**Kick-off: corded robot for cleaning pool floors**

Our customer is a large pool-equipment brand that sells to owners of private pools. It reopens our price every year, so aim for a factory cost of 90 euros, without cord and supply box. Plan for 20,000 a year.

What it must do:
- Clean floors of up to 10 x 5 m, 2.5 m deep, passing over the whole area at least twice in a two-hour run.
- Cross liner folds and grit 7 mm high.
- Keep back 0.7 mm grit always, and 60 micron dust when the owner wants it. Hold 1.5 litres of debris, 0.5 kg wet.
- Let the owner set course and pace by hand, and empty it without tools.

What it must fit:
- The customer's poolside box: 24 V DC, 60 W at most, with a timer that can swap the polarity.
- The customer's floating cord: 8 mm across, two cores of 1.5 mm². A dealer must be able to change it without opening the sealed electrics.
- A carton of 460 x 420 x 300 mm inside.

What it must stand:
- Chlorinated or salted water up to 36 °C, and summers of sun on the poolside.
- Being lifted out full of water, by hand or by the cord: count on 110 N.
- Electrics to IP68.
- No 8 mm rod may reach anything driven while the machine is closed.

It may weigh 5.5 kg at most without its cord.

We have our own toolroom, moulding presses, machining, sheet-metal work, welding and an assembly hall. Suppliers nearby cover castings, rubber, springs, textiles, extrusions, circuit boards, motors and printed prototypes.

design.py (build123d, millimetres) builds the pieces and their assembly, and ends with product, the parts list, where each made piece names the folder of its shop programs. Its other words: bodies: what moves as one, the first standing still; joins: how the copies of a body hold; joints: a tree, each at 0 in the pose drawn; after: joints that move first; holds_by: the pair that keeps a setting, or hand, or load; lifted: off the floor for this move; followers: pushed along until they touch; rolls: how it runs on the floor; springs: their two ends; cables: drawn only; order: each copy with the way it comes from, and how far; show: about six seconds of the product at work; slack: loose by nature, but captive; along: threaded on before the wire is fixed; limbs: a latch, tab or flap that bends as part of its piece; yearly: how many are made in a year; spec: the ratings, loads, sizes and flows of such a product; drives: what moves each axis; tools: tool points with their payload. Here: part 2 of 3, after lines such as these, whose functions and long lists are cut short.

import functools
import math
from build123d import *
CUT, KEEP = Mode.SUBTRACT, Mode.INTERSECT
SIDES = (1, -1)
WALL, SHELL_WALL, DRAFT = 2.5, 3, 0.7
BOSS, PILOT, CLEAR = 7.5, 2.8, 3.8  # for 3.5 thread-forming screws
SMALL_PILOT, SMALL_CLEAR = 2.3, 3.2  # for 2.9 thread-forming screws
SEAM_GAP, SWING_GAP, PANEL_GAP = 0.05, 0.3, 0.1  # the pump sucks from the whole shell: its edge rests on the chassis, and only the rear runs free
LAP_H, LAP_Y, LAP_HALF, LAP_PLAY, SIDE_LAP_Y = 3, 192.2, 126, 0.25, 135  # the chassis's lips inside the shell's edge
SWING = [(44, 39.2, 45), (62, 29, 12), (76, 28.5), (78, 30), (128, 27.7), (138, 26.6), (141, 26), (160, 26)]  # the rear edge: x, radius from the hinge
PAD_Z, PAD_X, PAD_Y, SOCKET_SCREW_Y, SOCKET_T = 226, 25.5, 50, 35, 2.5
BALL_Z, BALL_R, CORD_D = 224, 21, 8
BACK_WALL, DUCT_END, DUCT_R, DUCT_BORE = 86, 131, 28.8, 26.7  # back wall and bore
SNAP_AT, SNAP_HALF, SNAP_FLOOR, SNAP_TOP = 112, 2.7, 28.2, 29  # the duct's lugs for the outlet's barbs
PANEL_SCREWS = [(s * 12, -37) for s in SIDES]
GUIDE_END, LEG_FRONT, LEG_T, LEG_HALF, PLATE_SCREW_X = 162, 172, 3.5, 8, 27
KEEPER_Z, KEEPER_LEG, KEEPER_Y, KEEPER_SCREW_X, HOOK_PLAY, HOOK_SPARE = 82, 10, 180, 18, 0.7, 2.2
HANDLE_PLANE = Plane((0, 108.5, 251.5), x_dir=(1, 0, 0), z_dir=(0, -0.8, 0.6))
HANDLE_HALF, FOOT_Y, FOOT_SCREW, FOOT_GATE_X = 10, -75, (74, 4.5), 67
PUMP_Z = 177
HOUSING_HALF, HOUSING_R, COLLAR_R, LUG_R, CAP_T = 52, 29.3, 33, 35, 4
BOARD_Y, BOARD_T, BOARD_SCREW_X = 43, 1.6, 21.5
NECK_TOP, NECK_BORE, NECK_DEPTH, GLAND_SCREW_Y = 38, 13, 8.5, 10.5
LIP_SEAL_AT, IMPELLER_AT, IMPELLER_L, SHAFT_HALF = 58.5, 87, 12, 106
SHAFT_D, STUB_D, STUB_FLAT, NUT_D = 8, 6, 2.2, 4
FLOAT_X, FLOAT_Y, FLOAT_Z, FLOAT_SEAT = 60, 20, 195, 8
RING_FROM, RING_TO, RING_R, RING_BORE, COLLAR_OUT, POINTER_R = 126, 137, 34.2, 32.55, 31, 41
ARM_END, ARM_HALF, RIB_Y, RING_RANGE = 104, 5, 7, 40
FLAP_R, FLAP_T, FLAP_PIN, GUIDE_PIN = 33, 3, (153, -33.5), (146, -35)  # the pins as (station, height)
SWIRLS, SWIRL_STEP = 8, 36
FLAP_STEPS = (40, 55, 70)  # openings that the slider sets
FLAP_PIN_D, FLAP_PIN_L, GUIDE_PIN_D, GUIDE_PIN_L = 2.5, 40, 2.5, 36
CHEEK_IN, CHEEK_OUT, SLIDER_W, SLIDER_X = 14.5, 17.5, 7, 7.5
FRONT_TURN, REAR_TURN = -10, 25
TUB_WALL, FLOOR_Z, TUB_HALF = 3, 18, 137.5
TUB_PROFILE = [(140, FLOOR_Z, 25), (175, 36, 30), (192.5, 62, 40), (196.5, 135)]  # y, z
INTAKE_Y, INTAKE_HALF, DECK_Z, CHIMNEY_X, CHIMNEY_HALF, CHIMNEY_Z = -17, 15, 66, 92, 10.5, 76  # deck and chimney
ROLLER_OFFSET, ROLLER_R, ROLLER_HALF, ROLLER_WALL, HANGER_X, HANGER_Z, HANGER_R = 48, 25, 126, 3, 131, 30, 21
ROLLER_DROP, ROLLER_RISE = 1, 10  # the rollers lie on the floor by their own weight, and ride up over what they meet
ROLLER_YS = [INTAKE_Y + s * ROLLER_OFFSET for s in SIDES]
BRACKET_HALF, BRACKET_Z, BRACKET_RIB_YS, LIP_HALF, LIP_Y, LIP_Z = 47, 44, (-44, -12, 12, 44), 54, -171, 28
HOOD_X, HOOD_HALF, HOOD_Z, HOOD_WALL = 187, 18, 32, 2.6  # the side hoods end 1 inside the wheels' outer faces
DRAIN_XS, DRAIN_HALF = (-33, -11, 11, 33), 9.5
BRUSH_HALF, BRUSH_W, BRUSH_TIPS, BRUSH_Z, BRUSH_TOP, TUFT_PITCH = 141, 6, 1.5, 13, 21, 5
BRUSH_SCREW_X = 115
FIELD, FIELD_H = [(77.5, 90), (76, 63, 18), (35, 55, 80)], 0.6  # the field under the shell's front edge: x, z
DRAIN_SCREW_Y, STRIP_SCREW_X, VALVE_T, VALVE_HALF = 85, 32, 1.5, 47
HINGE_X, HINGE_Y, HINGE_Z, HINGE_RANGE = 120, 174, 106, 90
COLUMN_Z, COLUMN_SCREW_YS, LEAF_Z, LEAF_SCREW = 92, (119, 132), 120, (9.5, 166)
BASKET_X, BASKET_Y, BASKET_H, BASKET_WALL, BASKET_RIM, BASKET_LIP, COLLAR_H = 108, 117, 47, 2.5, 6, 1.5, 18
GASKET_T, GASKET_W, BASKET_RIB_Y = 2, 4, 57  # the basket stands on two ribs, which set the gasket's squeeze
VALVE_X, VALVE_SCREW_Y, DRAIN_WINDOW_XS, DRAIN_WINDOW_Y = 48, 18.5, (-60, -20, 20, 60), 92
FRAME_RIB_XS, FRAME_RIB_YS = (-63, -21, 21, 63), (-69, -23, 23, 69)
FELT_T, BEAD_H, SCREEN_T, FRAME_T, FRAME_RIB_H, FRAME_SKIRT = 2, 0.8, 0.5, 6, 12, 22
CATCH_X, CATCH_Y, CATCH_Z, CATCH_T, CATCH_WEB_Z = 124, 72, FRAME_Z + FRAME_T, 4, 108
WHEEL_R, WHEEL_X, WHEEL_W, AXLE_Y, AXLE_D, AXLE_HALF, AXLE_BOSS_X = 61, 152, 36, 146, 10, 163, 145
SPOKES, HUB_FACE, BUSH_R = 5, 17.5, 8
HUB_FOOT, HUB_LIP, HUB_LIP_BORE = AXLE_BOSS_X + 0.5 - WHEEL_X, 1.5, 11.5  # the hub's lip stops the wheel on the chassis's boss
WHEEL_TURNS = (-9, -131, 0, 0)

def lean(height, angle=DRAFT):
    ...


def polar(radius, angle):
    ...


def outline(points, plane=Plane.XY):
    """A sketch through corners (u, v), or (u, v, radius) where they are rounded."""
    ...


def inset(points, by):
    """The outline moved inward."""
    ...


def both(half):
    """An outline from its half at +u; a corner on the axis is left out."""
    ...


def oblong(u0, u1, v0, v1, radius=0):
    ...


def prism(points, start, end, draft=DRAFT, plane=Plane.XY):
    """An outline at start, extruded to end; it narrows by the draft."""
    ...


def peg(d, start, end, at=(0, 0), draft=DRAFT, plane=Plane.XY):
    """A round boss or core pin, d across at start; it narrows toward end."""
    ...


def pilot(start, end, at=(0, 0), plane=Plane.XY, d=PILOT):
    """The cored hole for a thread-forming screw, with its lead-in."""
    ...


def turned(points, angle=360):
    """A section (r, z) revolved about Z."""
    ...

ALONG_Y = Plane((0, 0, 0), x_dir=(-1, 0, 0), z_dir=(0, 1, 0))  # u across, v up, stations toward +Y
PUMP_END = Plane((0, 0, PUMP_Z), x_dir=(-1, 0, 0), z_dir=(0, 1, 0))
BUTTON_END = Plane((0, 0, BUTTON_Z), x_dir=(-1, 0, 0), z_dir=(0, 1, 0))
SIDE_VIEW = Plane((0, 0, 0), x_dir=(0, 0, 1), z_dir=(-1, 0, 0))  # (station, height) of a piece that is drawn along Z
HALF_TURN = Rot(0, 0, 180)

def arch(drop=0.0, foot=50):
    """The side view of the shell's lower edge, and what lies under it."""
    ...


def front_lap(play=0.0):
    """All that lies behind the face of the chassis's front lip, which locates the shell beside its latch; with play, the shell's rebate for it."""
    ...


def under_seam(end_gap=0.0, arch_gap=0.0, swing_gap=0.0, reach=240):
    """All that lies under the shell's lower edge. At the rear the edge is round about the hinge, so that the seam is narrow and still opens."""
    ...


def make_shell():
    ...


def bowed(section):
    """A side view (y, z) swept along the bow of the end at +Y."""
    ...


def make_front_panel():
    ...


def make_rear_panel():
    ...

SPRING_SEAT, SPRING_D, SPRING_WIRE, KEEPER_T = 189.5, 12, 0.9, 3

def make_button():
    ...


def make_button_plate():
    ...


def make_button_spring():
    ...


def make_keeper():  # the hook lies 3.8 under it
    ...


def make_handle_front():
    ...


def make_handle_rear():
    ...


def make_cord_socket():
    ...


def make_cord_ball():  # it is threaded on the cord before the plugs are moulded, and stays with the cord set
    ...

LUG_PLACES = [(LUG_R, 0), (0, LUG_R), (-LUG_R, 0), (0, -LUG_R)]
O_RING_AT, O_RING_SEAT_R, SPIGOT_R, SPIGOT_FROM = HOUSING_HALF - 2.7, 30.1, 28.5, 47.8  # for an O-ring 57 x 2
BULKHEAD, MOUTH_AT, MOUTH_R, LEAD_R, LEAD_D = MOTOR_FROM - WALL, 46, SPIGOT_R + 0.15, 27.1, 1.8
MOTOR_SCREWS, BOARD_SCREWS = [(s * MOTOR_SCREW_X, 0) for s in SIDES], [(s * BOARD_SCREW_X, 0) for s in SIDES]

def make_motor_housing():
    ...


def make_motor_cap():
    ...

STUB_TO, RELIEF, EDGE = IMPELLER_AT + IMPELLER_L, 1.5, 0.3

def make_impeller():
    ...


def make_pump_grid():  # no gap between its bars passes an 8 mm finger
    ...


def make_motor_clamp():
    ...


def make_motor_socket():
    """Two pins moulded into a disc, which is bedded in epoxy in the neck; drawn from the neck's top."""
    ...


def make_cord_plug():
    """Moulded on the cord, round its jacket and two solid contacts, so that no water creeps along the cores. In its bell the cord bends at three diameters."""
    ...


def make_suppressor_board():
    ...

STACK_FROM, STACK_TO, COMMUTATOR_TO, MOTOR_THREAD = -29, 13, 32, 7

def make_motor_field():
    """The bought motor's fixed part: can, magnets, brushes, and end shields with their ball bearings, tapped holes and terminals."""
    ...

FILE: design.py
def make_armature():
    """The bought motor's rotor, wound and balanced on its shaft. The bearings are seated inside the motor, clear of the seals' hard-chromed tracks."""
    a, b, r = STACK_FROM, STACK_TO, SHAFT_D / 2
    end = [(r, IMPELLER_AT - 1), (r - EDGE, IMPELLER_AT), (STUB_D / 2, IMPELLER_AT), (STUB_D / 2, STUB_TO - EDGE), (STUB_D / 2 - EDGE, STUB_TO),
           (NUT_D / 2 - 0.5, STUB_TO), (NUT_D / 2 - 0.5, STUB_TO + RELIEF), (NUT_D / 2, STUB_TO + RELIEF), (NUT_D / 2, SHAFT_HALF - 0.5),
           (NUT_D / 2 - 0.5, SHAFT_HALF), (0, SHAFT_HALF)]  # threaded M4
    with BuildPart() as part:
        revolve(outline([*[(x, -z) for x, z in reversed(end)], (r, a - 7), (14.5, a - 7, 4), (14.5, a), (18.8, a), (18.8, b), (14.5, b), (14.5, b + 7, 4), (8, b + 7),
                         (8, COMMUTATOR_TO), (r, COMMUTATOR_TO), *end], Plane.XZ))
        with PolarLocations(0, 12):
            add(prism(oblong(17.3, 20, -0.9, 0.9), a, b, 0), mode=CUT)
        add([prism(oblong(-5, 5, STUB_FLAT, 5), s * IMPELLER_AT, s * STUB_TO, 0) for s in SIDES], mode=CUT)
    return part.part


FLOAT_H, FLOAT_HALF, FLOAT_TOP_HALF = 63, 70, 44


def make_trim_float():  # the pair leaves the robot about 7 N heavy under water
    with BuildPart() as part:
        add(prism(oblong(-11, 43, -FLOAT_HALF, FLOAT_HALF, 6), -FLOAT_H, 0, 1.5))
        add(prism([(10, 0), (50, 0), (50, -51)], -FLOAT_HALF, FLOAT_HALF, 0, Plane.XZ), mode=CUT)
        for s in SIDES:
            add(prism([(s * FLOAT_TOP_HALF, 0), (s * FLOAT_HALF, 0), (s * FLOAT_HALF, FLOAT_TOP_HALF - FLOAT_HALF)], -50, 50, 0, Plane.YZ), mode=CUT)  # under the handle's foot
            add([peg(15, -FLOAT_H, -FLOAT_SEAT, (0, s * FLOAT_Y), 1), peg(BOSS + 0.9, -FLOAT_SEAT, 0, (0, s * FLOAT_Y), 1)], mode=CUT)
    return part.part


# ---------------------------------------------------------------- outlets, drawn along Z with Y up

LIP_TO, FLANGE_FROM = RING_FROM + 2.4, RING_FROM + 4.6
GUARD_FROM, GUARD_TO, GUARD_BARS, GUARD_PITCH, GUARD_T, GUARD_TIE_Y = DUCT_END + 0.1, RING_TO - 0.7, 8, 6.4, 1.4, 10  # finger guard with gaps of 5
GUARD_XS = [GUARD_PITCH * (k - (GUARD_BARS - 1) / 2) for k in range(GUARD_BARS)]
COLLAR_IN, BARB_AT, TRACK_X, TRACK_HALF = 28.5, SNAP_AT - 0.1, SNAP_TOP + 0.05, SNAP_HALF + 0.3
BRAKE_ROOM, BRAKE_PADS, BRAKE_PAD_R, BRAKE_PAD_TO = 1.4, 3, 32.15, FLANGE_FROM - 0.6
RAMP_ANGLE, RAMP_EDGE_R, COLLAR_RAMP, BRAKE_RAMP = 20, 0.3, 1.1, 1.5  # lead-ins for an O-ring 62 x 1.5, to ISO 3601-2
FLANGE_R, FLANGE_BEVEL = RING_BORE - 0.2, GUARD_FROM - FLANGE_FROM  # the bevel clears the lead-ins of the ring's flats


def lug_track():
    """The grooves inside the arms, along which the duct's lugs pass to the barbs."""
    return prism(oblong(-TRACK_X, TRACK_X, -TRACK_HALF, TRACK_HALF), BARB_AT, GUARD_TO, -0.55)


def make_outlet_base():  # its two arms snap over the duct's lugs, and a screwdriver levers their tips up
    front = FLANGE_FROM + WALL
    lead_in = [(COLLAR_OUT - lean(COLLAR_RAMP, RAMP_ANGLE), RING_FROM, RAMP_EDGE_R), (COLLAR_OUT, RING_FROM + COLLAR_RAMP, RAMP_EDGE_R)]
    flange = [(FLANGE_R - lean(FLANGE_BEVEL, RAMP_ANGLE), FLANGE_FROM), (FLANGE_R, FLANGE_FROM + FLANGE_BEVEL), (FLANGE_R, front)]
    with BuildPart() as arm:
        add(prism(oblong(COLLAR_IN + 0.2, 40, -ARM_HALF, ARM_HALF), RING_FROM, ARM_END, 0.55))
        add(prism(oblong(TRACK_X, 40, -ARM_HALF, ARM_HALF), RING_FROM, LIP_TO, 0))  # the root runs at full thickness through the collar's lead-in
        add(turned([(0, ARM_END), (COLLAR_OUT - lean(RING_FROM - ARM_END, 0.55), ARM_END), (COLLAR_OUT, RING_FROM), (COLLAR_OUT, LIP_TO), (0, LIP_TO)]), mode=KEEP)
        add(prism([(TRACK_X, BARB_AT), (SNAP_FLOOR, BARB_AT), (SNAP_FLOOR + 0.02, BARB_AT - 1), (TRACK_X, BARB_AT - 4)], 0.2 - SNAP_HALF, SNAP_HALF - 0.2, 0, Plane.XZ))
    with BuildPart() as guard:
        add([prism(oblong(x - GUARD_T / 2, x + GUARD_T / 2, -COLLAR_OUT, COLLAR_OUT), GUARD_FROM, GUARD_TO) for x in GUARD_XS])
        add([prism(oblong(-COLLAR_OUT, COLLAR_OUT, s * GUARD_TIE_Y - GUARD_T / 2, s * GUARD_TIE_Y + GUARD_T / 2), GUARD_FROM, GUARD_TO) for s in SIDES])
        add(peg(2 * COLLAR_IN + 2, GUARD_FROM, GUARD_TO, draft=0), mode=KEEP)
    with BuildPart() as part:
        revolve(outline([(COLLAR_IN + 0.4, RING_FROM), *lead_in, (COLLAR_OUT, FLANGE_FROM), *flange,
                         (COLLAR_OUT, front), (COLLAR_OUT - 0.1, GUARD_TO), (COLLAR_IN + 0.05, GUARD_TO), (COLLAR_IN - 0.05, GUARD_FROM),
                         (COLLAR_IN, RING_FROM + 0.6)], Plane.XZ))
        add([arm.part, arm.part.mirror(Plane.YZ)])
        add(lug_track(), mode=CUT)
        add(guard.part)
    return part.part


def pin_holes(flap_d, guide_d, half):
    return [peg(d, -half, half, at, 0, SIDE_VIEW) for d, at in ((flap_d, FLAP_PIN), (guide_d, GUIDE_PIN)) if d]


def make_outlet_ring():
    nose = FLAP_PIN[0] + 3.5
    with BuildPart() as cheek:
        add(prism(oblong(CHEEK_IN, CHEEK_OUT, -37.5, -26), RING_FROM, nose, 0.5))
        extrude(outline([(RING_FROM, -20), (RING_TO - 0.2, -20), (RING_TO - 0.2, -30.2), (nose, -30.5, 2.8), (nose, -37.1, 2.8), (RING_FROM, -37.6)],
                        SIDE_VIEW), 20, both=True, mode=KEEP)
    with BuildPart() as part:
        add(peg(2 * RING_R, RING_FROM, RING_TO, draft=0.6))
        add([cheek.part, cheek.part.mirror(Plane.YZ)])
        add(prism(oblong(-1.4, 1.4, 30, POINTER_R), RING_FROM, RING_TO - 0.5))  # pointer
        revolve(outline([(0, RING_FROM), (COLLAR_OUT + 0.2, RING_FROM), (COLLAR_OUT + 0.2, LIP_TO), (RING_BORE, LIP_TO), (RING_BORE + 0.2, RING_TO),
                         (0, RING_TO)], Plane.XZ), mode=CUT)
        crest = BRAKE_PAD_R + 0.02
        foot = crest + lean(BRAKE_RAMP, RAMP_ANGLE)
        pad = [(BRAKE_PAD_R, LIP_TO), (crest, BRAKE_PAD_TO, RAMP_EDGE_R), (foot, BRAKE_PAD_TO + BRAKE_RAMP), (foot, LIP_TO)]
        with PolarLocations(0, BRAKE_PADS, 90):  # only these flats squeeze the O-ring, so that a finger turns the ring with 0.3 N m
            add(prism(pad, -6, 6, 0, Plane.XZ))
        sweep_angle = 2 * (90 - 15 - RING_RANGE)  # the stop meets the duct's lower ribs
        add(turned(oblong(COLLAR_OUT + 0.2, RING_R - 0.4, RING_FROM - 3, RING_FROM), sweep_angle).rotate(Axis.Z, -90 - sweep_angle / 2))
        add(pin_holes(FLAP_PIN_D - 0.05, GUIDE_PIN_D - 0.05, 20), mode=CUT)
    return part.part


def about_pin(radius, angle):
    """A place in the side view, at an angle from upright toward the outside."""
    up, out = polar(radius, angle)
    return FLAP_PIN[0] + out, FLAP_PIN[1] + up


NOSE_ANGLE, FLAP_ARM_IN, FLAP_SEAT = 50, 11.3, RING_TO + 0.1


def flap_arm_blank(top):
    return prism(oblong(FLAP_ARM_IN, CHEEK_IN - 0.2, -40, top), FLAP_SEAT, FLAP_PIN[0] + 4)


def make_outlet_flap():
    seat, (pz, pv) = FLAP_SEAT, FLAP_PIN
    face = seat + FLAP_T
    with BuildPart() as arm:
        add(flap_arm_blank(-15))
        extrude(outline([(seat, -17), (face + 1.5, -19), (pz + 3, pv + 1.5, 2.8), (pz + 3, pv - 3, 2.8), (pz - 2.5, pv - 3, 2), (pz - 4.5, pv + 1),
                         (seat, -31.4)], SIDE_VIEW), 20, both=True, mode=KEEP)
    wedge = Face(Wire.make_polygon([(*polar(29.5, 0), face - 1.6), (*polar(29.5, 19), face - 0.1), (*polar(10, 55), face - 0.1)]))
    vane = Face(Wire.make_polygon([(*polar(29.5, 0), face + 1.3), (*polar(10, 55), face + 0.1), (*polar(29.5, -13), face + 0.1)]))
    with BuildPart() as part:
        revolve(outline([(0, seat), (FLAP_R, seat), (FLAP_R - 0.1, face + 0.6, 0.5), (FLAP_R - 1.4, face + 0.6), (FLAP_R - 1.8, face), (6.4, face),
                         (5.8, face + 3.5, 1),
                         (3.4, face + 3.5), (3.2, face + 2.5), (1.6, face + 2.5), (1.4, face + 0.6), (0, face + 0.6)], Plane.XZ))
        with PolarLocations(0, SWIRLS, SWIRL_STEP - 90, SWIRLS * SWIRL_STEP):
            add(Solid.extrude(vane, (0, 0, -2)))
            add(Solid.extrude(wedge, (0, 0, 3)), mode=CUT)
        add(turned([(0, seat), (4.2, seat), (3.8, seat + 1.6), (0, seat + 1.6)]), mode=CUT)
        add(prism([(-FLAP_ARM_IN - 0.5, -29.5), (FLAP_ARM_IN + 0.5, -29.5), (FLAP_ARM_IN - 0.5, -13, 3), (-FLAP_ARM_IN + 0.5, -13, 3)], seat + 1, face + 1.2, 0))
        add([arm.part, arm.part.mirror(Plane.YZ)])
        for k, opening in enumerate(FLAP_STEPS):  # steps that meet the slider's nose
            low, high = (about_pin(dy / math.cos(math.radians(NOSE_ANGLE - opening)), NOSE_ANGLE - opening) for dy in (4.5, 6.8))
            add(prism([(face, pv + 4.3), low, high, (face, pv + 7)], FLAP_ARM_IN + 0.5 if k == 0 else SLIDER_X * (1.5 - k),
                      -FLAP_ARM_IN - 0.5 if k == 2 else SLIDER_X * (0.5 - k), 0, SIDE_VIEW))
        add(pin_holes(FLAP_PIN_D + 0.3, 0, 20), mode=CUT)
    return part.part


def brake_pocket():
    """The slot, open below, that holds an O-ring 2.5 x 1 squeezed on the flap's pin."""
    (pz, pv), r = FLAP_PIN, 2.05
    slot = [(pz - r - 0.1, pv - 9), (pz + r + 0.1, pv - 9), (pz + r, pv + r, r - 0.05), (pz - r, pv + r, r - 0.05)]
    return prism(slot, -BRAKE_ROOM / 2, BRAKE_ROOM / 2, 0, SIDE_VIEW)


def make_speed_slider():
    (pz, pv), (gz, gv) = FLAP_PIN, GUIDE_PIN
    side = [(gz - 2.6, gv + 2.4, 2), (pz - 1, pv + 3.2, 2), (*about_pin(3.6, NOSE_ANGLE), 0.4), about_pin(8, NOSE_ANGLE), (pz + 7.5, pv + 2.5, 1),
            (pz + 4, pv - 5.2, 1.5), (gz - 2.6, gv - 2.6, 2)]
    with BuildPart() as part:
        add(prism(side, -SLIDER_W / 2, SLIDER_W / 2, 0.5, SIDE_VIEW))
        add(pin_holes(FLAP_PIN_D + 0.2, GUIDE_PIN_D + 0.2, SLIDER_W), mode=CUT)
        add(brake_pocket(), mode=CUT)
        add([peg(1.2, -SLIDER_W, SLIDER_W, (pz + 4.7 + 1.1 * k, pv - 3.6 + 2.4 * k), 0, SIDE_VIEW) for k in range(3)], mode=CUT)  # thumb grooves
    return part.part


# ---------------------------------------------------------------- chassis

@functools.cache
def tub(depth=0.0):
    """The chassis's outer body, up to well over its rim, or the body that lies depth under it."""
    top = TUB_PROFILE[-1][1]
    side = inset([(-40, FLOOR_Z), *TUB_PROFILE, (-40, top)], depth)
    with BuildPart() as part:
        add(bowed(side))
        add(prism(inset([(-TUB_HALF, FLOOR_Z), (TUB_HALF, FLOOR_Z), (TUB_HALF + lean(top - FLOOR_Z, 1), top), (-TUB_HALF - lean(top - FLOOR_Z, 1), top)], depth)[:2]
                  + [(s * (TUB_HALF - depth + lean(top + 5 - FLOOR_Z, 1)), top + 5) for s in SIDES], 0, 220, 0, ALONG_Y), mode=KEEP)
        fillet([e for e in part.edges() if all(abs(v.X) > 100
                                               for v in e.vertices()) and abs(e.center().X) > 100 and e.center().Z < top - depth - 1 and e.center().Y > 1], 9 - depth)
        mirror(about=Plane.XZ)
    return part.part


def under_rim():
    """All that lies under the chassis's rim."""
    return under_seam(SEAM_GAP, SEAM_GAP, SWING_GAP)


TUNNEL_HALF, CHANNEL_FOOT = ROLLER_OFFSET + ROLLER_R + 6, 8
LIP = oblong(-LIP_HALF, LIP_HALF, LIP_Y, -149, 5)
CATCH_PLACES = [(sx * CATCH_X, INTAKE_Y + sy * CATCH_Y) for sx in SIDES for sy in SIDES]
BRUSH_SCREWS = [(s * BRUSH_SCREW_X, INTAKE_Y) for s in SIDES]
DRAIN_SCREWS = [(sx * STRIP_SCREW_X, INTAKE_Y + sy * DRAIN_SCREW_Y) for sy in SIDES for sx in SIDES]
KEEPER_SCREWS = [(s * KEEPER_SCREW_X, -KEEPER_Y) for s in SIDES]
AT_INTAKE = Plane((0, INTAKE_Y, 0), x_dir=(1, 0, 0), z_dir=(0, 0, 1))
INTAKE_SIDE = Plane((0, INTAKE_Y, 0), x_dir=(0, 1, 0), z_dir=(1, 0, 0))


def column(side, depth=0.0):
    """The hollow post that carries a hinge."""
    y0, y1 = COLUMN_SCREW_YS
    return prism(inset(oblong(side * HINGE_X - 8, side * HINGE_X + 8, y0 - 7, y1 + 7, 4), depth), COLUMN_Z - depth * TUB_WALL / WALL, 10, -1)


def side_notch(side):
    """The intake channel's open end, and the room in the side hood."""
    return prism(oblong(side * 134, side * (HOOD_X - HOOD_WALL), 0.1 - INTAKE_HALF, INTAKE_HALF - 0.1), 5, HOOD_Z - 3, 1, AT_INTAKE)


def tunnel(grow=0.0):
    half, roof = TUNNEL_HALF + grow, DECK_Z - TUB_WALL + grow
    return [(-half - 1, 5), (half + 1, 5), (half, roof, 20 + grow), (-half, roof, 20 + grow)]


@functools.cache
def chassis_bodies():
    """The chassis's outside, the room in it, what is sunk into it from below, and the axles' bores."""
    with BuildPart() as ledge:  # the shell's arched edge rests on it
        extrude(arch(SEAM_GAP), 150, both=True)
        extrude(arch(SEAM_GAP + TUB_WALL), 150, both=True, mode=CUT)
        add(peg(2 * (SWING[-1][1] + SWING_GAP + TUB_WALL + 0.6), 130, 150, (HINGE_Y, HINGE_Z), 0, Plane.YZ))
        add(under_rim(), mode=KEEP)
        with BuildSketch(Plane.XY.offset(70)):
            with BuildLine():
                ThreePointArc((143, -168), (146.5, 0), (143, 168))
                Polyline((143, 168), (141, 180), (137, 180), (137, -180), (141, -180), (143, -168))
            make_face()
        extrude(amount=60, mode=KEEP)
    with BuildPart() as side_lap:
        add(prism([(141.1, -SIDE_LAP_Y), (145.5, 0, 4000), (141.1, SIDE_LAP_Y), (138.8, SIDE_LAP_Y), (143.2, 0, 4000), (138.8, -SIDE_LAP_Y)], 95, 130, 0.5))
        extrude(arch(-LAP_H), 150, both=True, mode=KEEP)
        extrude(arch(1), 150, both=True, mode=CUT)
    with BuildPart() as field:
        add(HALF_TURN * bowed(inset([(100, FLOOR_Z), *TUB_PROFILE, (100, TUB_PROFILE[-1][1])], -FIELD_H)))
        add(prism(both(FIELD), -200, -170, 0, ALONG_Y), mode=KEEP)
    with BuildPart() as bracket:  # the side hood, which carries the intake out between the wheels, and the ribs that brace it
        add(prism([(-HOOD_HALF, CHANNEL_FOOT + 0.2), (HOOD_HALF, CHANNEL_FOOT + 0.2), (HOOD_HALF, HOOD_Z, 4), (-HOOD_HALF, HOOD_Z, 4)], 135.5, HOOD_X,
                  plane=INTAKE_SIDE))
        add(prism(oblong(-BRACKET_HALF - 1, BRACKET_HALF + 1, 10, 21, 1.5), 135.2, 139.2, 1, INTAKE_SIDE))
        add(prism(oblong(-BRACKET_HALF, BRACKET_HALF, 12, BRACKET_Z, 3), 136, 138.8, 1, INTAKE_SIDE))
        add(prism(oblong(1 - BRACKET_HALF, BRACKET_HALF - 1, BRACKET_Z - 2.6, BRACKET_Z - 0.4), 138, 144, 1, INTAKE_SIDE))
        add([prism(oblong(y - 1, y + 1, 12.5, BRACKET_Z - 2), 138, 143.5, 1, INTAKE_SIDE) for y in BRACKET_RIB_YS])
    with BuildPart() as pads:
        add([prism(oblong(s * 49, s * 126, 168, 200, 2), 20, 53, 1) for s in SIDES])
        add(tub(1), mode=CUT)
    with BuildPart() as outside:
        add([tub(), field.part])
        add(under_rim(), mode=KEEP)
        add(front_lap())
        add(pads.part.solids() + pads.part.mirror(Plane.XZ).solids(), mode=CUT)
        add(prism(LIP, LIP_Z, 42, -3))  # lip
        add(prism(oblong(-TUNNEL_HALF - 4, TUNNEL_HALF + 4, FLOOR_Z, 30), -TUB_HALF - 0.1, TUB_HALF + 0.1, 0, INTAKE_SIDE))
        add([half for side in (ledge.part, side_lap.part, bracket.part) for half in (side, side.mirror(Plane.YZ))])
        add([peg(AXLE_D + 6.4, sx * 136.5, sx * AXLE_BOSS_X, (sy * AXLE_Y, WHEEL_R), 1, Plane.YZ) for sx in SIDES for sy in SIDES])
        add(prism(oblong(-136, 136, -INTAKE_HALF - 2.4, INTAKE_HALF + 2.4), CHANNEL_FOOT, 20, -0.5, AT_INTAKE))
    with BuildPart() as room:
        add(tub(TUB_WALL))
        add(prism(inset(LIP, TUB_WALL), LIP_Z + TUB_WALL, 42, -3))
        add(prism(tunnel(TUB_WALL), -150, 150, 0, INTAKE_SIDE), mode=CUT)
        add(prism(oblong(-CHIMNEY_X - 2.4, CHIMNEY_X + 2.4, -CHIMNEY_HALF - 2.2, CHIMNEY_HALF + 2.2, 3), DECK_Z, CHIMNEY_Z, 1, AT_INTAKE), mode=CUT)
        add([column(s) for s in SIDES], mode=CUT)
        add([peg(10.5, CATCH_Z, DECK_Z - 16, at, -DRAFT) for at in CATCH_PLACES] + [peg(7, CATCH_Z, CATCH_Z + CATCH_T + 0.1, at, 0.5) for at in CATCH_PLACES], mode=CUT)
        add([prism(oblong(x, math.copysign(TUB_HALF, x), y - 0.6, y + 0.6), CATCH_WEB_Z, DECK_Z - 16, -0.5) for x, y in CATCH_PLACES], mode=CUT)  # webs brace the posts
        add([peg(BOSS, KEEPER_Z - KEEPER_LEG, 30, at, -DRAFT) for at in KEEPER_SCREWS], mode=CUT)
        add([peg(BOSS, FLOOR_Z + 12.5, FLOOR_Z, at, -DRAFT) for at in DRAIN_SCREWS], mode=CUT)
        add([pilot(CATCH_Z + CATCH_T + 0.1, CATCH_Z - 9, at) for at in CATCH_PLACES])
        add([pilot(KEEPER_Z - KEEPER_LEG, KEEPER_Z - KEEPER_LEG - 24, at) for at in KEEPER_SCREWS])
        add([peg(4.2, DECK_Z, BRUSH_TOP + 12.5, at) for at in BRUSH_SCREWS])
    with BuildPart() as wells:  # for the rollers
        add(prism(tunnel(), -150, 150, 0, INTAKE_SIDE))
        add(prism(oblong(-135, 135, -90, 90), 5, DECK_Z, 0.5, AT_INTAKE), mode=KEEP)
        add(prism(oblong(-140, 140, -INTAKE_HALF - 2.2, INTAKE_HALF + 2.2), CHANNEL_FOOT, DECK_Z, -0.5, AT_INTAKE), mode=CUT)
        add([prism(oblong(sx * (HANGER_X - 0.5), sx * 138, y + sy * (HANGER_R - 0.1), y + sy * (HANGER_R + 2.2)), DECK_Z, FLOOR_Z + 4, 0.5)
             for sx in SIDES for sy in SIDES for y in ROLLER_YS], mode=CUT)  # ribs that take the rollers' fore-and-aft loads
        split(bisect_by=Plane.XY.offset(CHANNEL_FOOT))
    with BuildPart() as channel:
        add(prism(oblong(-135, 135, -INTAKE_HALF, INTAKE_HALF), CHANNEL_FOOT, DECK_Z - TUB_WALL, 0.5, AT_INTAKE))
        add(prism(oblong(-CHIMNEY_X, CHIMNEY_X, -CHIMNEY_HALF + 0.6, CHIMNEY_HALF - 0.6, 1), DECK_Z - TUB_WALL, CHIMNEY_Z, 0.5, AT_INTAKE))
        add([peg(7, BRUSH_TOP, DECK_Z, at, -DRAFT) for at in BRUSH_SCREWS], mode=CUT)  # posts for the brush: the water passes them on both sides
        add([pilot(BRUSH_TOP, BRUSH_TOP + 10, at, d=SMALL_PILOT) for at in BRUSH_SCREWS])
    below = [*wells.part.solids(), channel.part, *(column(s, WALL) for s in SIDES), *(peg(7.5, DECK_Z - 20, CATCH_Z - 11, at) for at in CATCH_PLACES),
             *(peg(CLEAR, COLUMN_Z - TUB_WALL, COLUMN_Z, (s * HINGE_X, y), 0) for s in SIDES
               for y in COLUMN_SCREW_YS), *(pilot(FLOOR_Z, FLOOR_Z + 10.5, at) for at in DRAIN_SCREWS),
             *(prism(oblong(sx * (HANGER_X - 0.2), sx * (HANGER_X + 3.2), y + sy * 7.8, y + sy * 11.2), DECK_Z - TUB_WALL, DECK_Z, 0) for sx in SIDES
               for sy in SIDES for y in ROLLER_YS),
             *(prism(oblong(x - DRAIN_HALF, x + DRAIN_HALF, s * (DRAIN_SCREW_Y + 8), s * (DRAIN_SCREW_Y + 29), 2), FLOOR_Z, FLOOR_Z + TUB_WALL, 0, AT_INTAKE)
               for s in SIDES for x in DRAIN_XS),
             *(side_notch(s) for s in SIDES)]
    bores = [peg(AXLE_D + 0.1, sx * 132, sx * AXLE_BOSS_X, (sy * AXLE_Y, WHEEL_R), 0, Plane.YZ) for sx in SIDES for sy in SIDES]
    return outside.part, room.part, below, bores


def make_chassis():
    outside, room, below, bores = chassis_bodies()
    with BuildPart() as part:
        add(outside)
        add(prism(oblong(-132, 132, -150, 145), 60, CATCH_Z + CATCH_T + 1, 0))  # stock for the posts that stand above the rim
        add(prism(oblong(-30, 30, -KEEPER_Y - 5, -KEEPER_Y + 5), 60, KEEPER_Z, 0))
        add(room, mode=CUT)
        add(below + bores, mode=CUT)
    return part.part


VALVE_PLAN, VALVE_HOLE, VALVE_FIT = oblong(-VALVE_HALF, VALVE_HALF, -34, 6.5, 3), 6.5, 0.8 * VALVE_T


def make_valve_flap():
    """Rubber flap of the intake and of the drains."""
    with BuildPart() as part:
        extrude(outline(VALVE_PLAN), VALVE_T)
        with Locations([(s * STRIP_SCREW_X, 0) for s in SIDES]):
            Hole(VALVE_HOLE / 2)
    return part.part


def make_flap_strip():  # its collars seat when the rubber is squeezed a fifth
    with BuildPart() as part:
        extrude(outline(oblong(-VALVE_HALF + 1, VALVE_HALF - 1, -4.5, 4.5, 2)), WALL)
        add([peg(VALVE_HOLE - 0.2, 0, -VALVE_FIT, (s * STRIP_SCREW_X, 0), 2) for s in SIDES])
        with Locations([(s * STRIP_SCREW_X, 0) for s in SIDES]):
            Hole(CLEAR / 2)
    return part.part


def make_intake_brush():
    count = int((BRUSH_HALF - 1) / TUFT_PITCH)
    tufts = [(k + 0.5) * TUFT_PITCH for k in range(-count, count)]
    with BuildPart() as part:
        add(prism(oblong(-BRUSH_HALF, BRUSH_HALF, -BRUSH_W / 2, BRUSH_W / 2, 1), BRUSH_Z, BRUSH_TOP, 0))
        add([peg(4.6, BRUSH_TIPS, BRUSH_Z, (x, 0), 5) for x in tufts if abs(abs(x) - BRUSH_SCREW_X) > TUFT_PITCH])
        add([peg(SMALL_CLEAR, BRUSH_Z, BRUSH_TOP, (x, 0), 0) for x, _ in BRUSH_SCREWS], mode=CUT)
    return part.part


# ---------------------------------------------------------------- hinges, drawn about their pin

ARM_T, LEAF_T, EYE_R, HINGE_PIN, HINGE_PIN_L = 4, 3, 4.5, 4, 12
PLUNGER_D, PLUNGER_L, PLUNGER_BALL, PLUNGER_AT = 4, 9, 2.5, EYE_R + 0.35


def make_hinge_arm():
    foot, (a, b) = COLUMN_Z - HINGE_Z, (y - HINGE_Y for y in COLUMN_SCREW_YS)
    with BuildPart() as part:
        extrude(outline([(0, EYE_R), (-10, EYE_R, 10), (-20, 8, 10), (a, 8, 5), (a, foot), (b + 5, foot), (b + 11, -5.2, 6), (0, -EYE_R - 0.1)], Plane.YZ),
                ARM_T / 2, both=True)
        add(peg(2 * EYE_R + 0.2, -ARM_T / 2, ARM_T / 2, draft=0, plane=Plane.YZ))
        add([Pos(0, y) * turned([(0, foot), (BOSS / 2, foot), (BOSS / 2, -1.5), (0, 1)]) for y in (a, b)])
        add([pilot(foot, foot + 11.5, (0, y)) for y in (a, b)], mode=CUT)
        add(peg(HINGE_PIN + 0.2, -ARM_T, ARM_T, draft=0, plane=Plane.YZ), mode=CUT)
        add(peg(2.7, -ARM_T, ARM_T, (EYE_R + 0.9, 0), 0, Plane.YZ), mode=CUT)  # the ball clicks in here when the shell is open, 20 deg past its balance
    return part.part


def make_hinge_leaf():
    top, (sx, sy) = LEAF_Z - HINGE_Z, (LEAF_SCREW[0], LEAF_SCREW[1] - HINGE_Y)
    with BuildPart() as part:
        extrude(outline(both([(5.6, 7.1), (sx + 2, 5.8, 1.5), (sx + 4.5, sy + 3, 4), (sx + 4.5, sy - 4.5, 2)]), Plane.XY.offset(top)), -LEAF_T)
        add(prism(oblong(-5.4, 5.4, -5.5, 7), top - LEAF_T, -15, 0.5))
        add(prism(oblong(-ARM_T / 2 - 0.2, ARM_T / 2 + 0.2, -9, EYE_R + 0.3), EYE_R + 0.7, -16, -0.5), mode=CUT)
        add(prism([(-9, -1), (-9, -16), (3, -16), (1, -8)], -8, 8, 0, Plane.YZ), mode=CUT)
        add(peg(HINGE_PIN, -8, 8, draft=0, plane=Plane.YZ), mode=CUT)  # only the pin's knurl bites: a tight shank would split the filled plastic
        add(peg(PLUNGER_D, EYE_R, top, draft=0), mode=CUT)  # tapped M4
        add([peg(CLEAR, top - LEAF_T, top, (s * sx, sy), 0) for s in SIDES], mode=CUT)
    return part.part


def make_plunger_body():
    with BuildPart() as part:
        revolve(outline([(1.3, 0), (1.65, 0), (PLUNGER_D / 2, 0.35), (PLUNGER_D / 2, PLUNGER_L), (0, PLUNGER_L), (0, 3), (1.3, 3)], Plane.XZ))
        add(prism(oblong(-3, 3, -0.3, 0.3), PLUNGER_L, PLUNGER_L - 1, 0), mode=CUT)
    return part.part


def make_plunger_ball():
    with BuildPart() as part:
        Sphere(PLUNGER_BALL / 2)
    return part.part


# ---------------------------------------------------------------- filter

BASKET_PLAN = oblong(-BASKET_X, BASKET_X, -BASKET_Y, BASKET_Y, 14)
COLLAR_PLAN = oblong(-CHIMNEY_X - 3, CHIMNEY_X + 3, -CHIMNEY_HALF - 2.8, VALVE_SCREW_Y + 6, 3)
SCREEN_PLAN, FLOOR_SCREEN_PLAN = inset(BASKET_PLAN, 0.5 - BASKET_RIM), oblong(-84, 84, -20, 20, 4)
FELT_PLAN = inset(BASKET_PLAN, BASKET_LIP - BASKET_RIM)  # it lies snug in the basket's lip
VALVE_SCREWS = [(a * VALVE_X + b * STRIP_SCREW_X, VALVE_SCREW_Y) for a in SIDES for b in SIDES]

def make_filter_basket():
    with BuildPart() as part:
        add(prism(BASKET_PLAN, BASKET_H, 0, 1.5))
        extrude(outline(inset(BASKET_PLAN, -BASKET_RIM), Plane.XY.offset(BASKET_H)), -BASKET_WALL)
        add(prism(inset(BASKET_PLAN, -BASKET_RIM), BASKET_H, BASKET_H + FELT_T, 1))  # a lip on which the screen seats, with the felt or without it
        add(prism(inset(BASKET_PLAN, BASKET_LIP - BASKET_RIM), BASKET_H, BASKET_H + FELT_T, -1), mode=CUT)
        add(prism(inset(BASKET_PLAN, -3), BASKET_H, BASKET_H + BEAD_H, 20))  # a bead that bites into the felt all round
        add(prism(inset(BASKET_PLAN, -1), BASKET_H, BASKET_H + BEAD_H, -20), mode=CUT)
        add(prism(inset(BASKET_PLAN, BASKET_WALL), BASKET_H, BASKET_WALL, 1.5), mode=CUT)
        add(prism(inset(COLLAR_PLAN, -BASKET_WALL), 0, COLLAR_H, 1))
        add(prism(COLLAR_PLAN, 0, COLLAR_H - BASKET_WALL, 1), mode=CUT)
        add([peg(BOSS, COLLAR_H - 11.8, COLLAR_H - 1, at, -DRAFT) for at in VALVE_SCREWS])
        add([pilot(COLLAR_H, COLLAR_H - 10.2, at) for at in VALVE_SCREWS], mode=CUT)
        add([prism(oblong(s * VALVE_X - 43, s * VALVE_X + 43, -11, 11, 2), COLLAR_H - 3, COLLAR_H, 0) for s in SIDES], mode=CUT)
        add([prism(oblong(x - 18, x + 18, s * DRAIN_WINDOW_Y - 15, s * DRAIN_WINDOW_Y + 15, 3), 0, BASKET_WALL, 0) for s in SIDES for x in DRAIN_WINDOW_XS], mode=CUT)
        add([prism(oblong(4 - BASKET_X, BASKET_X - 4, s * BASKET_RIB_Y - 1, s * BASKET_RIB_Y + 1), 1, -GASKET_T) for s in SIDES])
    return part.part


def make_floor_screen():  # drains the basket; of the fine felt, so that no water passes the insert by
    with BuildPart() as part:
        extrude(outline(FLOOR_SCREEN_PLAN), FELT_T)
    return part.part


def make_basket_gasket():  # soft sponge 3 thick, drawn as squeezed under the basket
    with BuildPart() as part:
        extrude(outline(inset(COLLAR_PLAN, -GASKET_W)), GASKET_T)
        extrude(outline(COLLAR_PLAN), GASKET_T, mode=CUT)
    return part.part


def make_filter_screen():
    with BuildPart() as part:
        extrude(outline(SCREEN_PLAN), SCREEN_T)
    return part.part


def make_fine_felt():
    with BuildPart() as part:
        extrude(outline(FELT_PLAN), FELT_T)
    return part.part


def make_filter_frame():  # a clogged filter pulls it up with 190 N; with its catches it then gives 0.6, and the basket's bead is 0.8 deep in the felt
    rim, x_end, y_end = inset(BASKET_PLAN, -BASKET_RIM - 2.7), BASKET_X + 7, BASKET_Y + 7
    with BuildPart() as crown:  # the ribs' ends stay under the catches
        add(prism(oblong(-x_end - 1, x_end + 1, -y_end - 1, y_end + 1), 0, FRAME_T - 0.5, 0))
        add(prism(oblong(1 - BASKET_X, BASKET_X - 1, -y_end - 1, y_end + 1), FRAME_T - 0.5, FRAME_RIB_H, 60))
    with BuildPart() as ribs:  # they back the mesh, and are the frame's grip
        add([prism(oblong(x - 1.25, x + 1.25, -y_end, y_end), 0, FRAME_RIB_H, 1) for x in FRAME_RIB_XS])
        add([prism(oblong(-x_end, x_end, y - 1.25, y + 1.25), 0, FRAME_RIB_H, 1) for y in FRAME_RIB_YS])
        add(crown.part, mode=KEEP)
    with BuildPart() as part:
        add([prism(rim, 0, FRAME_T, 1), prism(rim, 0, -FRAME_SKIRT, 0.5)])
        chamfer(part.faces().sort_by(Axis.Z)[-1].edges(), 0.8)  # lead-in for the catches
        add([prism(inset(rim, 2.4), 0, -FRAME_SKIRT, -0.5), prism(inset(rim, 2.5), WALL, FRAME_T, -1), prism(inset(BASKET_PLAN, 3), 0, WALL, 0)], mode=CUT)
        add(ribs.part)
    return part.part


def make_filter_catch():
    with BuildPart() as part:
        add(peg(13.5, 0, CATCH_T, draft=1))
        add(prism(oblong(-16.5, -2, -5, 5, 2.5), 0, CATCH_T - 0.5, 1))
        add(prism(oblong(-16, -7.5, -1.2, 1.2, 0.8), CATCH_T - 0.5, CATCH_T + 6, 1))
        Hole(3.65)
        add(peg(9.5, 0, 2, draft=0), mode=CUT)  # seat of an O-ring 7 x 1.5, which brakes it
    return part.part


# ---------------------------------------------------------------- running gear

PLUG_FLANGE, PLUG_SPOKES, PLUG_SEAT, PLUG_DEPTH = 1.5, 8, 45, 12
SPINDLE_D, SPINDLE_WALL, SPINDLE_HALF, SPINDLE_FLOAT, SPINDLE_CHAMFER = 8, 0.5, 132.3, 0.7, 0.3
HANGER_T, HANGER_PAD = 3, 0.5  # the pad backs the hanger on the chassis's wall, so that it can't swing off the spindle's end
STUD_R, EYELET_R, SOCKET_ANGLE = 30.5, 45, 90 / SPOKES


def make_roller_tube():  # PVC pipe 50 x 3, faced and bored for its plugs
    end = [(ROLLER_R - ROLLER_WALL, ROLLER_HALF - PLUG_DEPTH - 1), (PLUG_SEAT / 2, ROLLER_HALF - PLUG_DEPTH), (PLUG_SEAT / 2, ROLLER_HALF), (ROLLER_R, ROLLER_HALF)]
    with BuildPart() as part:
        revolve(outline(end + [(r, -z) for r, z in reversed(end)], Plane.XZ))
    return part.part


def make_roller_spindle():  # drawn stainless tube, h9
    with BuildPart() as part:
        with BuildSketch():
            Circle(SPINDLE_D / 2)
            Circle(SPINDLE_D / 2 - SPINDLE_WALL, mode=CUT)
        extrude(amount=SPINDLE_HALF, both=True)
        chamfer(part.edges().filter_by(GeomType.CIRCLE).group_by(SortBy.RADIUS)[-1], SPINDLE_CHAMFER)
    return part.part


def make_roller_plug():
    bore = PLUG_SEAT / 2
    with BuildPart() as part:
        revolve(outline([(bore - 2.2, 0), (ROLLER_R - 0.3, 0), (ROLLER_R - 0.3, PLUG_FLANGE), (bore - 0.03, PLUG_FLANGE), (bore - 0.15, PLUG_DEPTH),
                         (bore - 0.6, PLUG_DEPTH + 1), (bore - 1.9, PLUG_DEPTH + 1)], Plane.XZ))
        with PolarLocations(0, PLUG_SPOKES):
            add(prism(oblong(12.4, bore - 1, -1, 1), 0, 8))
        revolve(outline([(11.6, 0), (13.7, 0), (13.5, 9), (9.5, 9), (9.5, 7), (11.15, 7), (11.22, 0.5)], Plane.XZ))  # seat of a 608 bearing
        with PolarLocations(0, PLUG_SPOKES, 180 / PLUG_SPOKES):
            add(prism([(10.95, 7), (11.01, 1.5), (11.4, 0.6), (11.4, 7)], -0.6, 0.6, 0, Plane.XZ))  # crush ribs, which take up the moulding's scatter
    return part.part


def make_roller_hanger():  # the spindle's end rides up and down in its slot
    roof, rim = DECK_Z - TUB_WALL - HANGER_Z - 0.1, HANGER_X - ROLLER_HALF - PLUG_FLANGE - SPINDLE_FLOAT - 0.3
    barb, r = roof + TUB_WALL + 0.2, SPINDLE_D / 2
    slot = oblong(-r - 0.3, r + 0.3, ROLLER_R - HANGER_Z - ROLLER_DROP - r, ROLLER_R - HANGER_Z + ROLLER_RISE + r, r - 1)
    with BuildPart() as part:
        add(peg(2 * HANGER_R, 0, -HANGER_T, draft=0))
        extrude(outline(both([(7, roof), (7, 21.5), (9, 21.5), (9, barb + 4), (10.4, barb + 4), (11.9, barb + 0.6), (11.9, barb), (11, barb), (11, 10)])), -HANGER_T)  # sprung prongs
        add([prism(inset(slot, -2.2), 0, rim), prism(inset(slot, -2.2), -HANGER_T, -HANGER_T - HANGER_PAD, 60)])
        add(prism(slot, HANGER_X - SPINDLE_HALF - SPINDLE_FLOAT, rim, -DRAFT), mode=CUT)
    return part.part


def make_hanger_seal():  # lies on the deck over a hanger's two holes; its slots, cut 0.2 tighter than drawn, hug the prongs' barbs
    with BuildPart() as part:
        extrude(outline(oblong(-5, HANGER_T / 2 + 1.2, -13.5, 13.5, 1)), VALVE_T)
        add([prism(oblong(-HANGER_T / 2, HANGER_T / 2, s * 9, s * 11.9), 0, VALVE_T, 0) for s in SIDES], mode=CUT)
    return part.part


def dish(rise):
    """The middle of the wheel's dished face, raised by rise."""
    return [(0, HUB_FACE - 3.2 + rise), (14, HUB_FACE - 3.2 + rise)]


def rays(half, inner, count, start=0):
    """The widths of the lugs or spokes: they narrow toward the wheel's outer face."""
    with BuildPart() as part:
        with PolarLocations(0, count, start):
            add(prism(both([(half + 1.2, -1), (half - 0.6, WHEEL_W - 1.6), (half - 2.8, WHEEL_W + 1)]), inner, WHEEL_R + 2, 0, Plane.YZ))
    return part.part


@functools.cache
def wheel_bodies():
    """A wheel's outside, and the room in it."""
    r, w, tread = WHEEL_R, WHEEL_W, WHEEL_R - 2.2
    bore, crown = tread - 2.3, [(r - 0.8, w, 4.5), (r - 0.2, 1), (45, 1)]
    spoke_face = lambda rise: Plane((13, 0, HUB_FACE - 0.7 + rise), z_dir=(HUB_FACE + 2.8 - w, 0, 37))
    with BuildPart() as lugs:
        revolve(outline([(47.5, 22), (50, w, 1), *crown], Plane.XZ))
        add(rays(8.6, 40, SPOKES, 180 / SPOKES), mode=KEEP)
    with BuildPart() as spokes:
        revolve(outline([(13, 1), (13, HUB_FACE - 0.7), (50, w - 3.5, 2), (51.5, w, 1), *crown[:-1]], Plane.XZ))
        add(rays(8.6, 4, SPOKES), mode=KEEP)
    with BuildPart() as frame:
        add(prism(oblong(24, 46.5, -5.3, 5.3, 2), 19, w, 1))
        split(bisect_by=spoke_face(1.1), keep=Keep.BOTTOM)
        split(bisect_by=spoke_face(-1))
    with BuildPart() as pocket:
        add(prism(oblong(26.3, 44.2, -3.2, 3.2, 1), w, 19, 1))
        split(bisect_by=spoke_face(-0.5))
    with BuildPart() as outside:
        revolve(outline([*dish(0), (tread - 0.5, w - 3, 5), (tread, 1.8), (r, 1.8), (r, 0), (0, 0)], Plane.XZ))
        add(peg(30, 10, HUB_FACE, draft=1))
        add(turned([(13.2, HUB_FACE - 1), (13.6, HUB_FACE + 1.4, 0.5), (15.2, HUB_FACE + 1.4, 0.5), (15.8, HUB_FACE - 2.5)]))  # a rim round the hub
        add(lugs.part.solids())
        add(spokes.part)
        with PolarLocations(0, SPOKES):
            add(frame.part)
            add(pocket.part, mode=CUT)
            add(peg(3, 22, 25.2, (STUD_R, 0), 2))
        add(prism(oblong(-12.5, 12.5, -4.5, 4.5, 2), HUB_FACE - 3, HUB_FACE, 0), mode=CUT)  # keyway for the bush's ears
    with BuildPart() as lug_cores:
        revolve(outline([(52, 20), (53.2, w - 2.8), (bore - 0.6, w - 2.8), (bore - 0.4, 20)], Plane.XZ))
        add(rays(6, 40, 2 * SPOKES), mode=KEEP)
    with BuildPart() as spoke_cores:
        revolve(outline([(20, 10), (20.2, HUB_FACE + 0.1), (54, w - 5), (54.5, 10)], Plane.XZ))
        add(rays(5.8, 15, SPOKES), mode=KEEP)
    with BuildPart() as room:
        revolve(outline([*dish(-2.7), (bore - 0.3, w - 6.5, 2), (bore, 0), (0, 0)], Plane.XZ))
        add(lug_cores.part.solids())
        add(spoke_cores.part.solids())
        add(peg(5, 6, w, polar(bore - 1.8, SOCKET_ANGLE), -DRAFT), mode=CUT)  # socket inside the rim
        add(peg(2.8, 6, 14, polar(bore - 1.8, SOCKET_ANGLE)))
        with PolarLocations(EYELET_R, SPOKES, 180 / SPOKES):  # eyelets inside the dish
            add(turned([(1.5, 21.5), (2.7, 21.5), (2.8, 28), (1.4, 28)]), mode=CUT)
    return outside.part, room.part


def make_wheel():
    outside, room = wheel_bodies()
    with BuildPart() as part:
        add(outside)
        add(room, mode=CUT)
        add(peg(2 * BUSH_R + 5, HUB_FOOT, 13, draft=-DRAFT))  # hub
        add(peg(2 * BUSH_R, HUB_FOOT + HUB_LIP, HUB_FACE, draft=-0.6), mode=CUT)
        add(peg(HUB_LIP_BORE, HUB_FOOT, HUB_FOOT + HUB_LIP, draft=-1), mode=CUT)
    return part.part


def make_wheel_bush():  # runs in water on the axle
    foot, top = HUB_FOOT + HUB_LIP + 0.3, HUB_FACE - 0.2
    with BuildPart() as part:
        add(peg(2 * BUSH_R + 0.05, foot, top, draft=-0.6))
        add(prism(oblong(-12.3, 12.3, -4.4, 4.4, 2), HUB_FACE - 3, top, 0))
        add(peg(AXLE_D + 0.25, foot, top, draft=-0.6), mode=CUT)
    return part.part


RETAINER_FLOOR = 2.5


def make_wheel_retainer():
    end, face = AXLE_HALF - WHEEL_X, HUB_FACE + 0.2
    with BuildPart() as part:
        add(prism([(10.5, 0, 1), (0, 10.5, 1), (-10.5, 0, 1), (0, -10.5, 1)], face, face + 3, 0))
        add(peg(AXLE_D, face, end, draft=1))  # stem
        add([peg(6.2, face + 3, end + RETAINER_FLOOR, draft=1), peg(3.4, end, face, draft=0)], mode=CUT)
    return part.part


AXLE_THREAD, AXLE_DRILL, AXLE_SINK, AXLE_CHAMFER = 9.5, 12, 3.4, 0.5


def make_axle():
    with BuildPart() as part:
        Cylinder(AXLE_D / 2, 2 * AXLE_HALF)
        chamfer(part.edges().filter_by(GeomType.CIRCLE), AXLE_CHAMFER)
        hole = turned([(0, AXLE_HALF), (AXLE_SINK / 2, AXLE_HALF), (1.5, AXLE_HALF - 0.2), (1.5, AXLE_HALF - AXLE_THREAD), (1.25, AXLE_HALF - AXLE_THREAD),
                       (1.25, AXLE_HALF - AXLE_DRILL), (0, AXLE_HALF - AXLE_DRILL - 0.75)])  # M3
        add([hole, hole.mirror(Plane.XY)], mode=CUT)
    return part.part


# ---------------------------------------------------------------- standard parts

def tapping_screw(d, length):
    head, high = {2.9: (5.5, 2.4), 3.5: (6.6, 2.9), 4.2: (8, 3.5)}[d]
    with BuildPart() as part:
        revolve(outline([(0, -length), (0.1 * d, -length), (d / 2, 0.8 * d - length), (d / 2, 0), (head / 2, 0), (head / 2, 0.58 * high), (head / 3, high),
                         (0, high)], Plane.XZ))
        with PolarLocations(0, 2, 0, 180):
            add(prism(oblong(-d / 2, d / 2, -0.12 * d, 0.12 * d), high, high / 2, 0), mode=CUT)
    return part.part


def make_cap_screw():
    with BuildPart() as part:
        revolve(outline([(0, -10), (1.15, -10), (1.5, -9.6), (1.5, 0), (2.75, 0), (2.75, 2.7), (2.5, 3), (0, 3)], Plane.XZ))
        with BuildSketch(Plane.XY.offset(3)):
            RegularPolygon(1.25, 6, major_radius=False)
        extrude(amount=-1.6, mode=CUT)
    return part.part


def button_screw(d, length):
    head, high, key = {3: (5.7, 1.65, 2), 4: (7.6, 2.2, 2.5)}[d]
    with BuildPart() as part:
        revolve(outline([(0, -length), (0.39 * d, -length), (d / 2, 0.12 * d - length), (d / 2, 0), (head / 2, 0), (head / 2, 0.15 * high), (0.455 * head, 0.4 * high),
                         (0.203 * head, high), (0, high)], Plane.XZ))
        with BuildSketch(Plane.XY.offset(high)):
            RegularPolygon(key / 2, 6, major_radius=False)
        extrude(amount=-0.6 * high, mode=CUT)
    return part.part


def make_lock_nut():
    with BuildPart() as part:
        with BuildSketch():
            RegularPolygon(3.5, 6, major_radius=False)
        extrude(amount=3.2)
        add(peg(6.6, 3.2, 5, draft=15))
        Hole(NUT_D / 2)
    return part.part


def ring(bore, outside, width):
    with BuildPart() as part:
        revolve(outline(oblong(bore / 2, outside / 2, 0, width), Plane.XZ))
    return part.part


def o_ring(bore, cord):
    with BuildPart() as part:
        Torus((bore + cord) / 2, cord / 2)
    return part.part


def knurled_pin(d, length, knurl):
    with BuildPart() as part:
        Cylinder(d / 2, length, align=(Align.CENTER, Align.CENTER, Align.MIN))
        chamfer(part.edges().filter_by(GeomType.CIRCLE), d / 10)
        with PolarLocations(0, 10):  # the knurl's crests stand 0.1 prouder than drawn
            add(prism([(0.44 * d, 0), (0.54 * d, -0.08 * d), (0.54 * d, 0.08 * d)], length - knurl, length, 0), mode=CUT)
    return part.part


def make_lip_seal():
    with BuildPart() as part:
        revolve(outline([(9, 0), (9, 5), (7.6, 5), (7.4, 1.6), (5.4, 1.6), (5.2, 4.4), (4, 4.4), (4.4, 2.6), (4.4, 1.4), (4, 0.4), (5, 0)], Plane.XZ))
    return part.part


# ---------------------------------------------------------------- places

FLIP = Rot(180, 0, 0)
PUMP = PUMP_END.location
ENDS = [HALF_TURN * PUMP, PUMP]  # front, rear
RINGS = [end * Rot(0, 0, turn) for end, turn in zip(ENDS, (FRONT_TURN, REAR_TURN))]
LATCH = HALF_TURN * BUTTON_END.location
HANDLE = HANDLE_PLANE.location
FEET = [HANDLE * Pos(s * FOOT_SCREW[0], FOOT_Y - WALL, FOOT_SCREW[1]) * Rot(90, 0, 0) for s in SIDES]
FLOATS = [Rot(0, 0, angle) * Pos(FLOAT_X, 0, FLOAT_Z) for angle in (0, 180)]
NECK = Pos(0, 0, PUMP_Z + NECK_TOP)
FLOAT_SEATS = [at * Pos(0, s * FLOAT_Y, -FLOAT_SEAT) * FLIP for at in FLOATS for s in SIDES]
HINGES = [Pos(s * HINGE_X, HINGE_Y, HINGE_Z) for s in SIDES]
BASKET = Pos(0, INTAKE_Y, DECK_Z + GASKET_T)
VALVES = [BASKET * Pos(s * VALVE_X, VALVE_SCREW_Y, COLLAR_H) for s in SIDES]
DRAINS = [Pos(0, INTAKE_Y, FLOOR_Z) * Rot(0, 0, angle) * Pos(0, DRAIN_SCREW_Y) * FLIP for angle in (0, 180)]
CATCHES = [Pos(x, y, CATCH_Z) * Rot(0, 0, 180 * (x < 0)) for x, y in CATCH_PLACES]
HANGERS = [Plane((s * HANGER_X, y, HANGER_Z), x_dir=(0, -s, 0), z_dir=(-s, 0, 0)).location for y in ROLLER_YS for s in SIDES]
PLUGS = [at * Pos(0, ROLLER_R - HANGER_Z, HANGER_X - ROLLER_HALF - PLUG_FLANGE) for at in HANGERS]
ROLLERS = [Pos(0, y, ROLLER_R) * Rot(0, 90, 0) for y in ROLLER_YS]
HANGER_SEALS = [Pos(s * (HANGER_X + HANGER_T / 2), y, DECK_Z) * Rot(0, 0, 180 * (s < 0)) for y in ROLLER_YS for s in SIDES]
HUBS = [Plane((sx * WHEEL_X, sy * AXLE_Y, WHEEL_R), x_dir=(0, sx, 0), z_dir=(sx, 0, 0)).location for sy in (-1, 1) for sx in SIDES]
WHEELS = [hub * Rot(0, 0, angle) for hub, angle in zip(HUBS, WHEEL_TURNS)]
WASHER_T, WIDE_WASHER_T = 0.8, 1

if __name__ == "__main__":
    shell, front_panel, rear_panel, chassis = make_shell(), make_front_panel(), make_rear_panel(), make_chassis()
    handle_front, handle_rear, cord_socket, cord_ball = make_handle_front(), make_handle_rear(), make_cord_socket(), make_cord_ball()
    button, button_plate, button_spring, keeper = make_button(), make_button_plate(), make_button_spring(), make_keeper()
    motor_housing, motor_cap, impeller, pump_grid = make_motor_housing(), make_motor_cap(), make_impeller(), make_pump_grid()
    motor_clamp, motor_socket, cord_plug = make_motor_clamp(), make_motor_socket(), make_cord_plug()
    suppressor_board, motor_field, armature, roller_spindle = make_suppressor_board(), make_motor_field(), make_armature(), make_roller_spindle()
    outlet_base, outlet_ring, outlet_flap, speed_slider = make_outlet_base(), make_outlet_ring(), make_outlet_flap(), make_speed_slider()
    trim_float, valve_flap, flap_strip, intake_brush = make_trim_float(), make_valve_flap(), make_flap_strip(), make_intake_brush()
    hinge_arm, hinge_leaf, plunger_body, plunger_ball = make_hinge_arm(), make_hinge_leaf(), make_plunger_body(), make_plunger_ball()
    filter_basket, floor_screen, fine_felt, filter_screen = make_filter_basket(), make_floor_screen(), make_fine_felt(), make_filter_screen()
    filter_frame, filter_catch, roller_tube, roller_plug = make_filter_frame(), make_filter_catch(), make_roller_tube(), make_roller_plug()
    roller_hanger, wheel, wheel_bush, wheel_retainer, axle = make_roller_hanger(), make_wheel(), make_wheel_bush(), make_wheel_retainer(), make_axle()
    basket_gasket, hanger_seal = make_basket_gasket(), make_hanger_seal()
    screw, panel_screw, brush_screw, handle_screw = tapping_screw(3.5, 13), tapping_screw(3.5, 16), tapping_screw(2.9, 16), tapping_screw(4.2, 16)
    gland_screw, board_screw, cap_screw, lock_nut = tapping_screw(2.9, 9.5), button_screw(3, 6), make_cap_screw(), make_lock_nut()
    washer, wide_washer, lip_seal = ring(4.3, 9, WASHER_T), ring(4.3, 12, WIDE_WASHER_T), make_lip_seal()
    motor_screw, plug_ring = button_screw(4, 8), o_ring(10.5, 1.5)
    cap_ring, outlet_brake, catch_brake, slider_brake = o_ring(57, 2), o_ring(62, 1.5), o_ring(7, 1.5), o_ring(2.5, 1)
    inner_ring, outer_ring = ring(8, 12.5, 7), ring(12.5, 22, 7)
    flap_pin, guide_pin, hinge_pin = knurled_pin(FLAP_PIN_D, FLAP_PIN_L, 5), knurled_pin(GUIDE_PIN_D, GUIDE_PIN_L, 3), knurled_pin(HINGE_PIN, HINGE_PIN_L, 3.5)

    assembly = Compound(children=[
        Location() * chassis,  # Chassis-1
        Location() * shell,  # Shell-1
        HALF_TURN * front_panel,  # Front panel-1
        Location() * rear_panel,  # Rear panel-1
        *[end * Pos(*at, BACK_WALL) * panel_screw for end in ENDS for at in PANEL_SCREWS],  # Panel screw
        HANDLE * handle_front,  # Handle front-1
        HANDLE * Rot(0, 180, 0) * handle_rear,  # Handle rear-1
        *[foot * washer for foot in FEET],  # Handle washer
        *[foot * Pos(0, 0, WASHER_T) * handle_screw for foot in FEET],  # Handle screw
        Pos(0, 0, BALL_Z) * cord_ball,  # Cord ball-1
        Pos(0, 0, PAD_Z) * cord_socket,  # Cord socket-1
        *[Pos(0, s * SOCKET_SCREW_Y, PAD_Z + SOCKET_T - 1) * screw for s in SIDES],  # Socket screw
        LATCH * button,  # Button-1
        LATCH * Pos(0, 0, GUIDE_END) * button_spring,  # Button spring-1
        LATCH * Pos(0, 0, GUIDE_END) * button_plate,  # Button plate-1
        *[LATCH * Pos(s * PLATE_SCREW_X, 0, GUIDE_END - WALL) * FLIP * screw for s in SIDES],  # Plate screw
        Pos(0, -KEEPER_Y, KEEPER_Z) * keeper,  # Keeper-1
        *[Pos(*at, KEEPER_Z - KEEPER_LEG + KEEPER_T) * screw for at in KEEPER_SCREWS],  # Keeper screw
        PUMP * motor_housing,  # Motor housing-1
        PUMP * motor_field,  # Motor field-1
        PUMP * armature,  # Armature-1
        *[PUMP * Pos(*at, BULKHEAD) * FLIP * motor_screw for at in MOTOR_SCREWS],  # Motor screw
        PUMP * Pos(0, 0, BOARD_Y) * suppressor_board,  # Suppressor board-1
        *[PUMP * Pos(*at, BOARD_Y + BOARD_T) * board_screw for at in BOARD_SCREWS],  # Board screw
        *[end * motor_cap for end in ENDS],  # Motor cap
        *[end * Pos(0, 0, LIP_SEAL_AT) * lip_seal for end in ENDS],  # Lip seal
        *[end * Pos(0, 0, (O_RING_AT + HOUSING_HALF) / 2) * cap_ring for end in ENDS],  # Cap O-ring
        *[end * Pos(*at, HOUSING_HALF + CAP_T) * screw for end in ENDS for at in LUG_PLACES],  # Cap screw
        NECK * motor_socket,  # Motor socket-1
        NECK * cord_plug,  # Cord plug-1
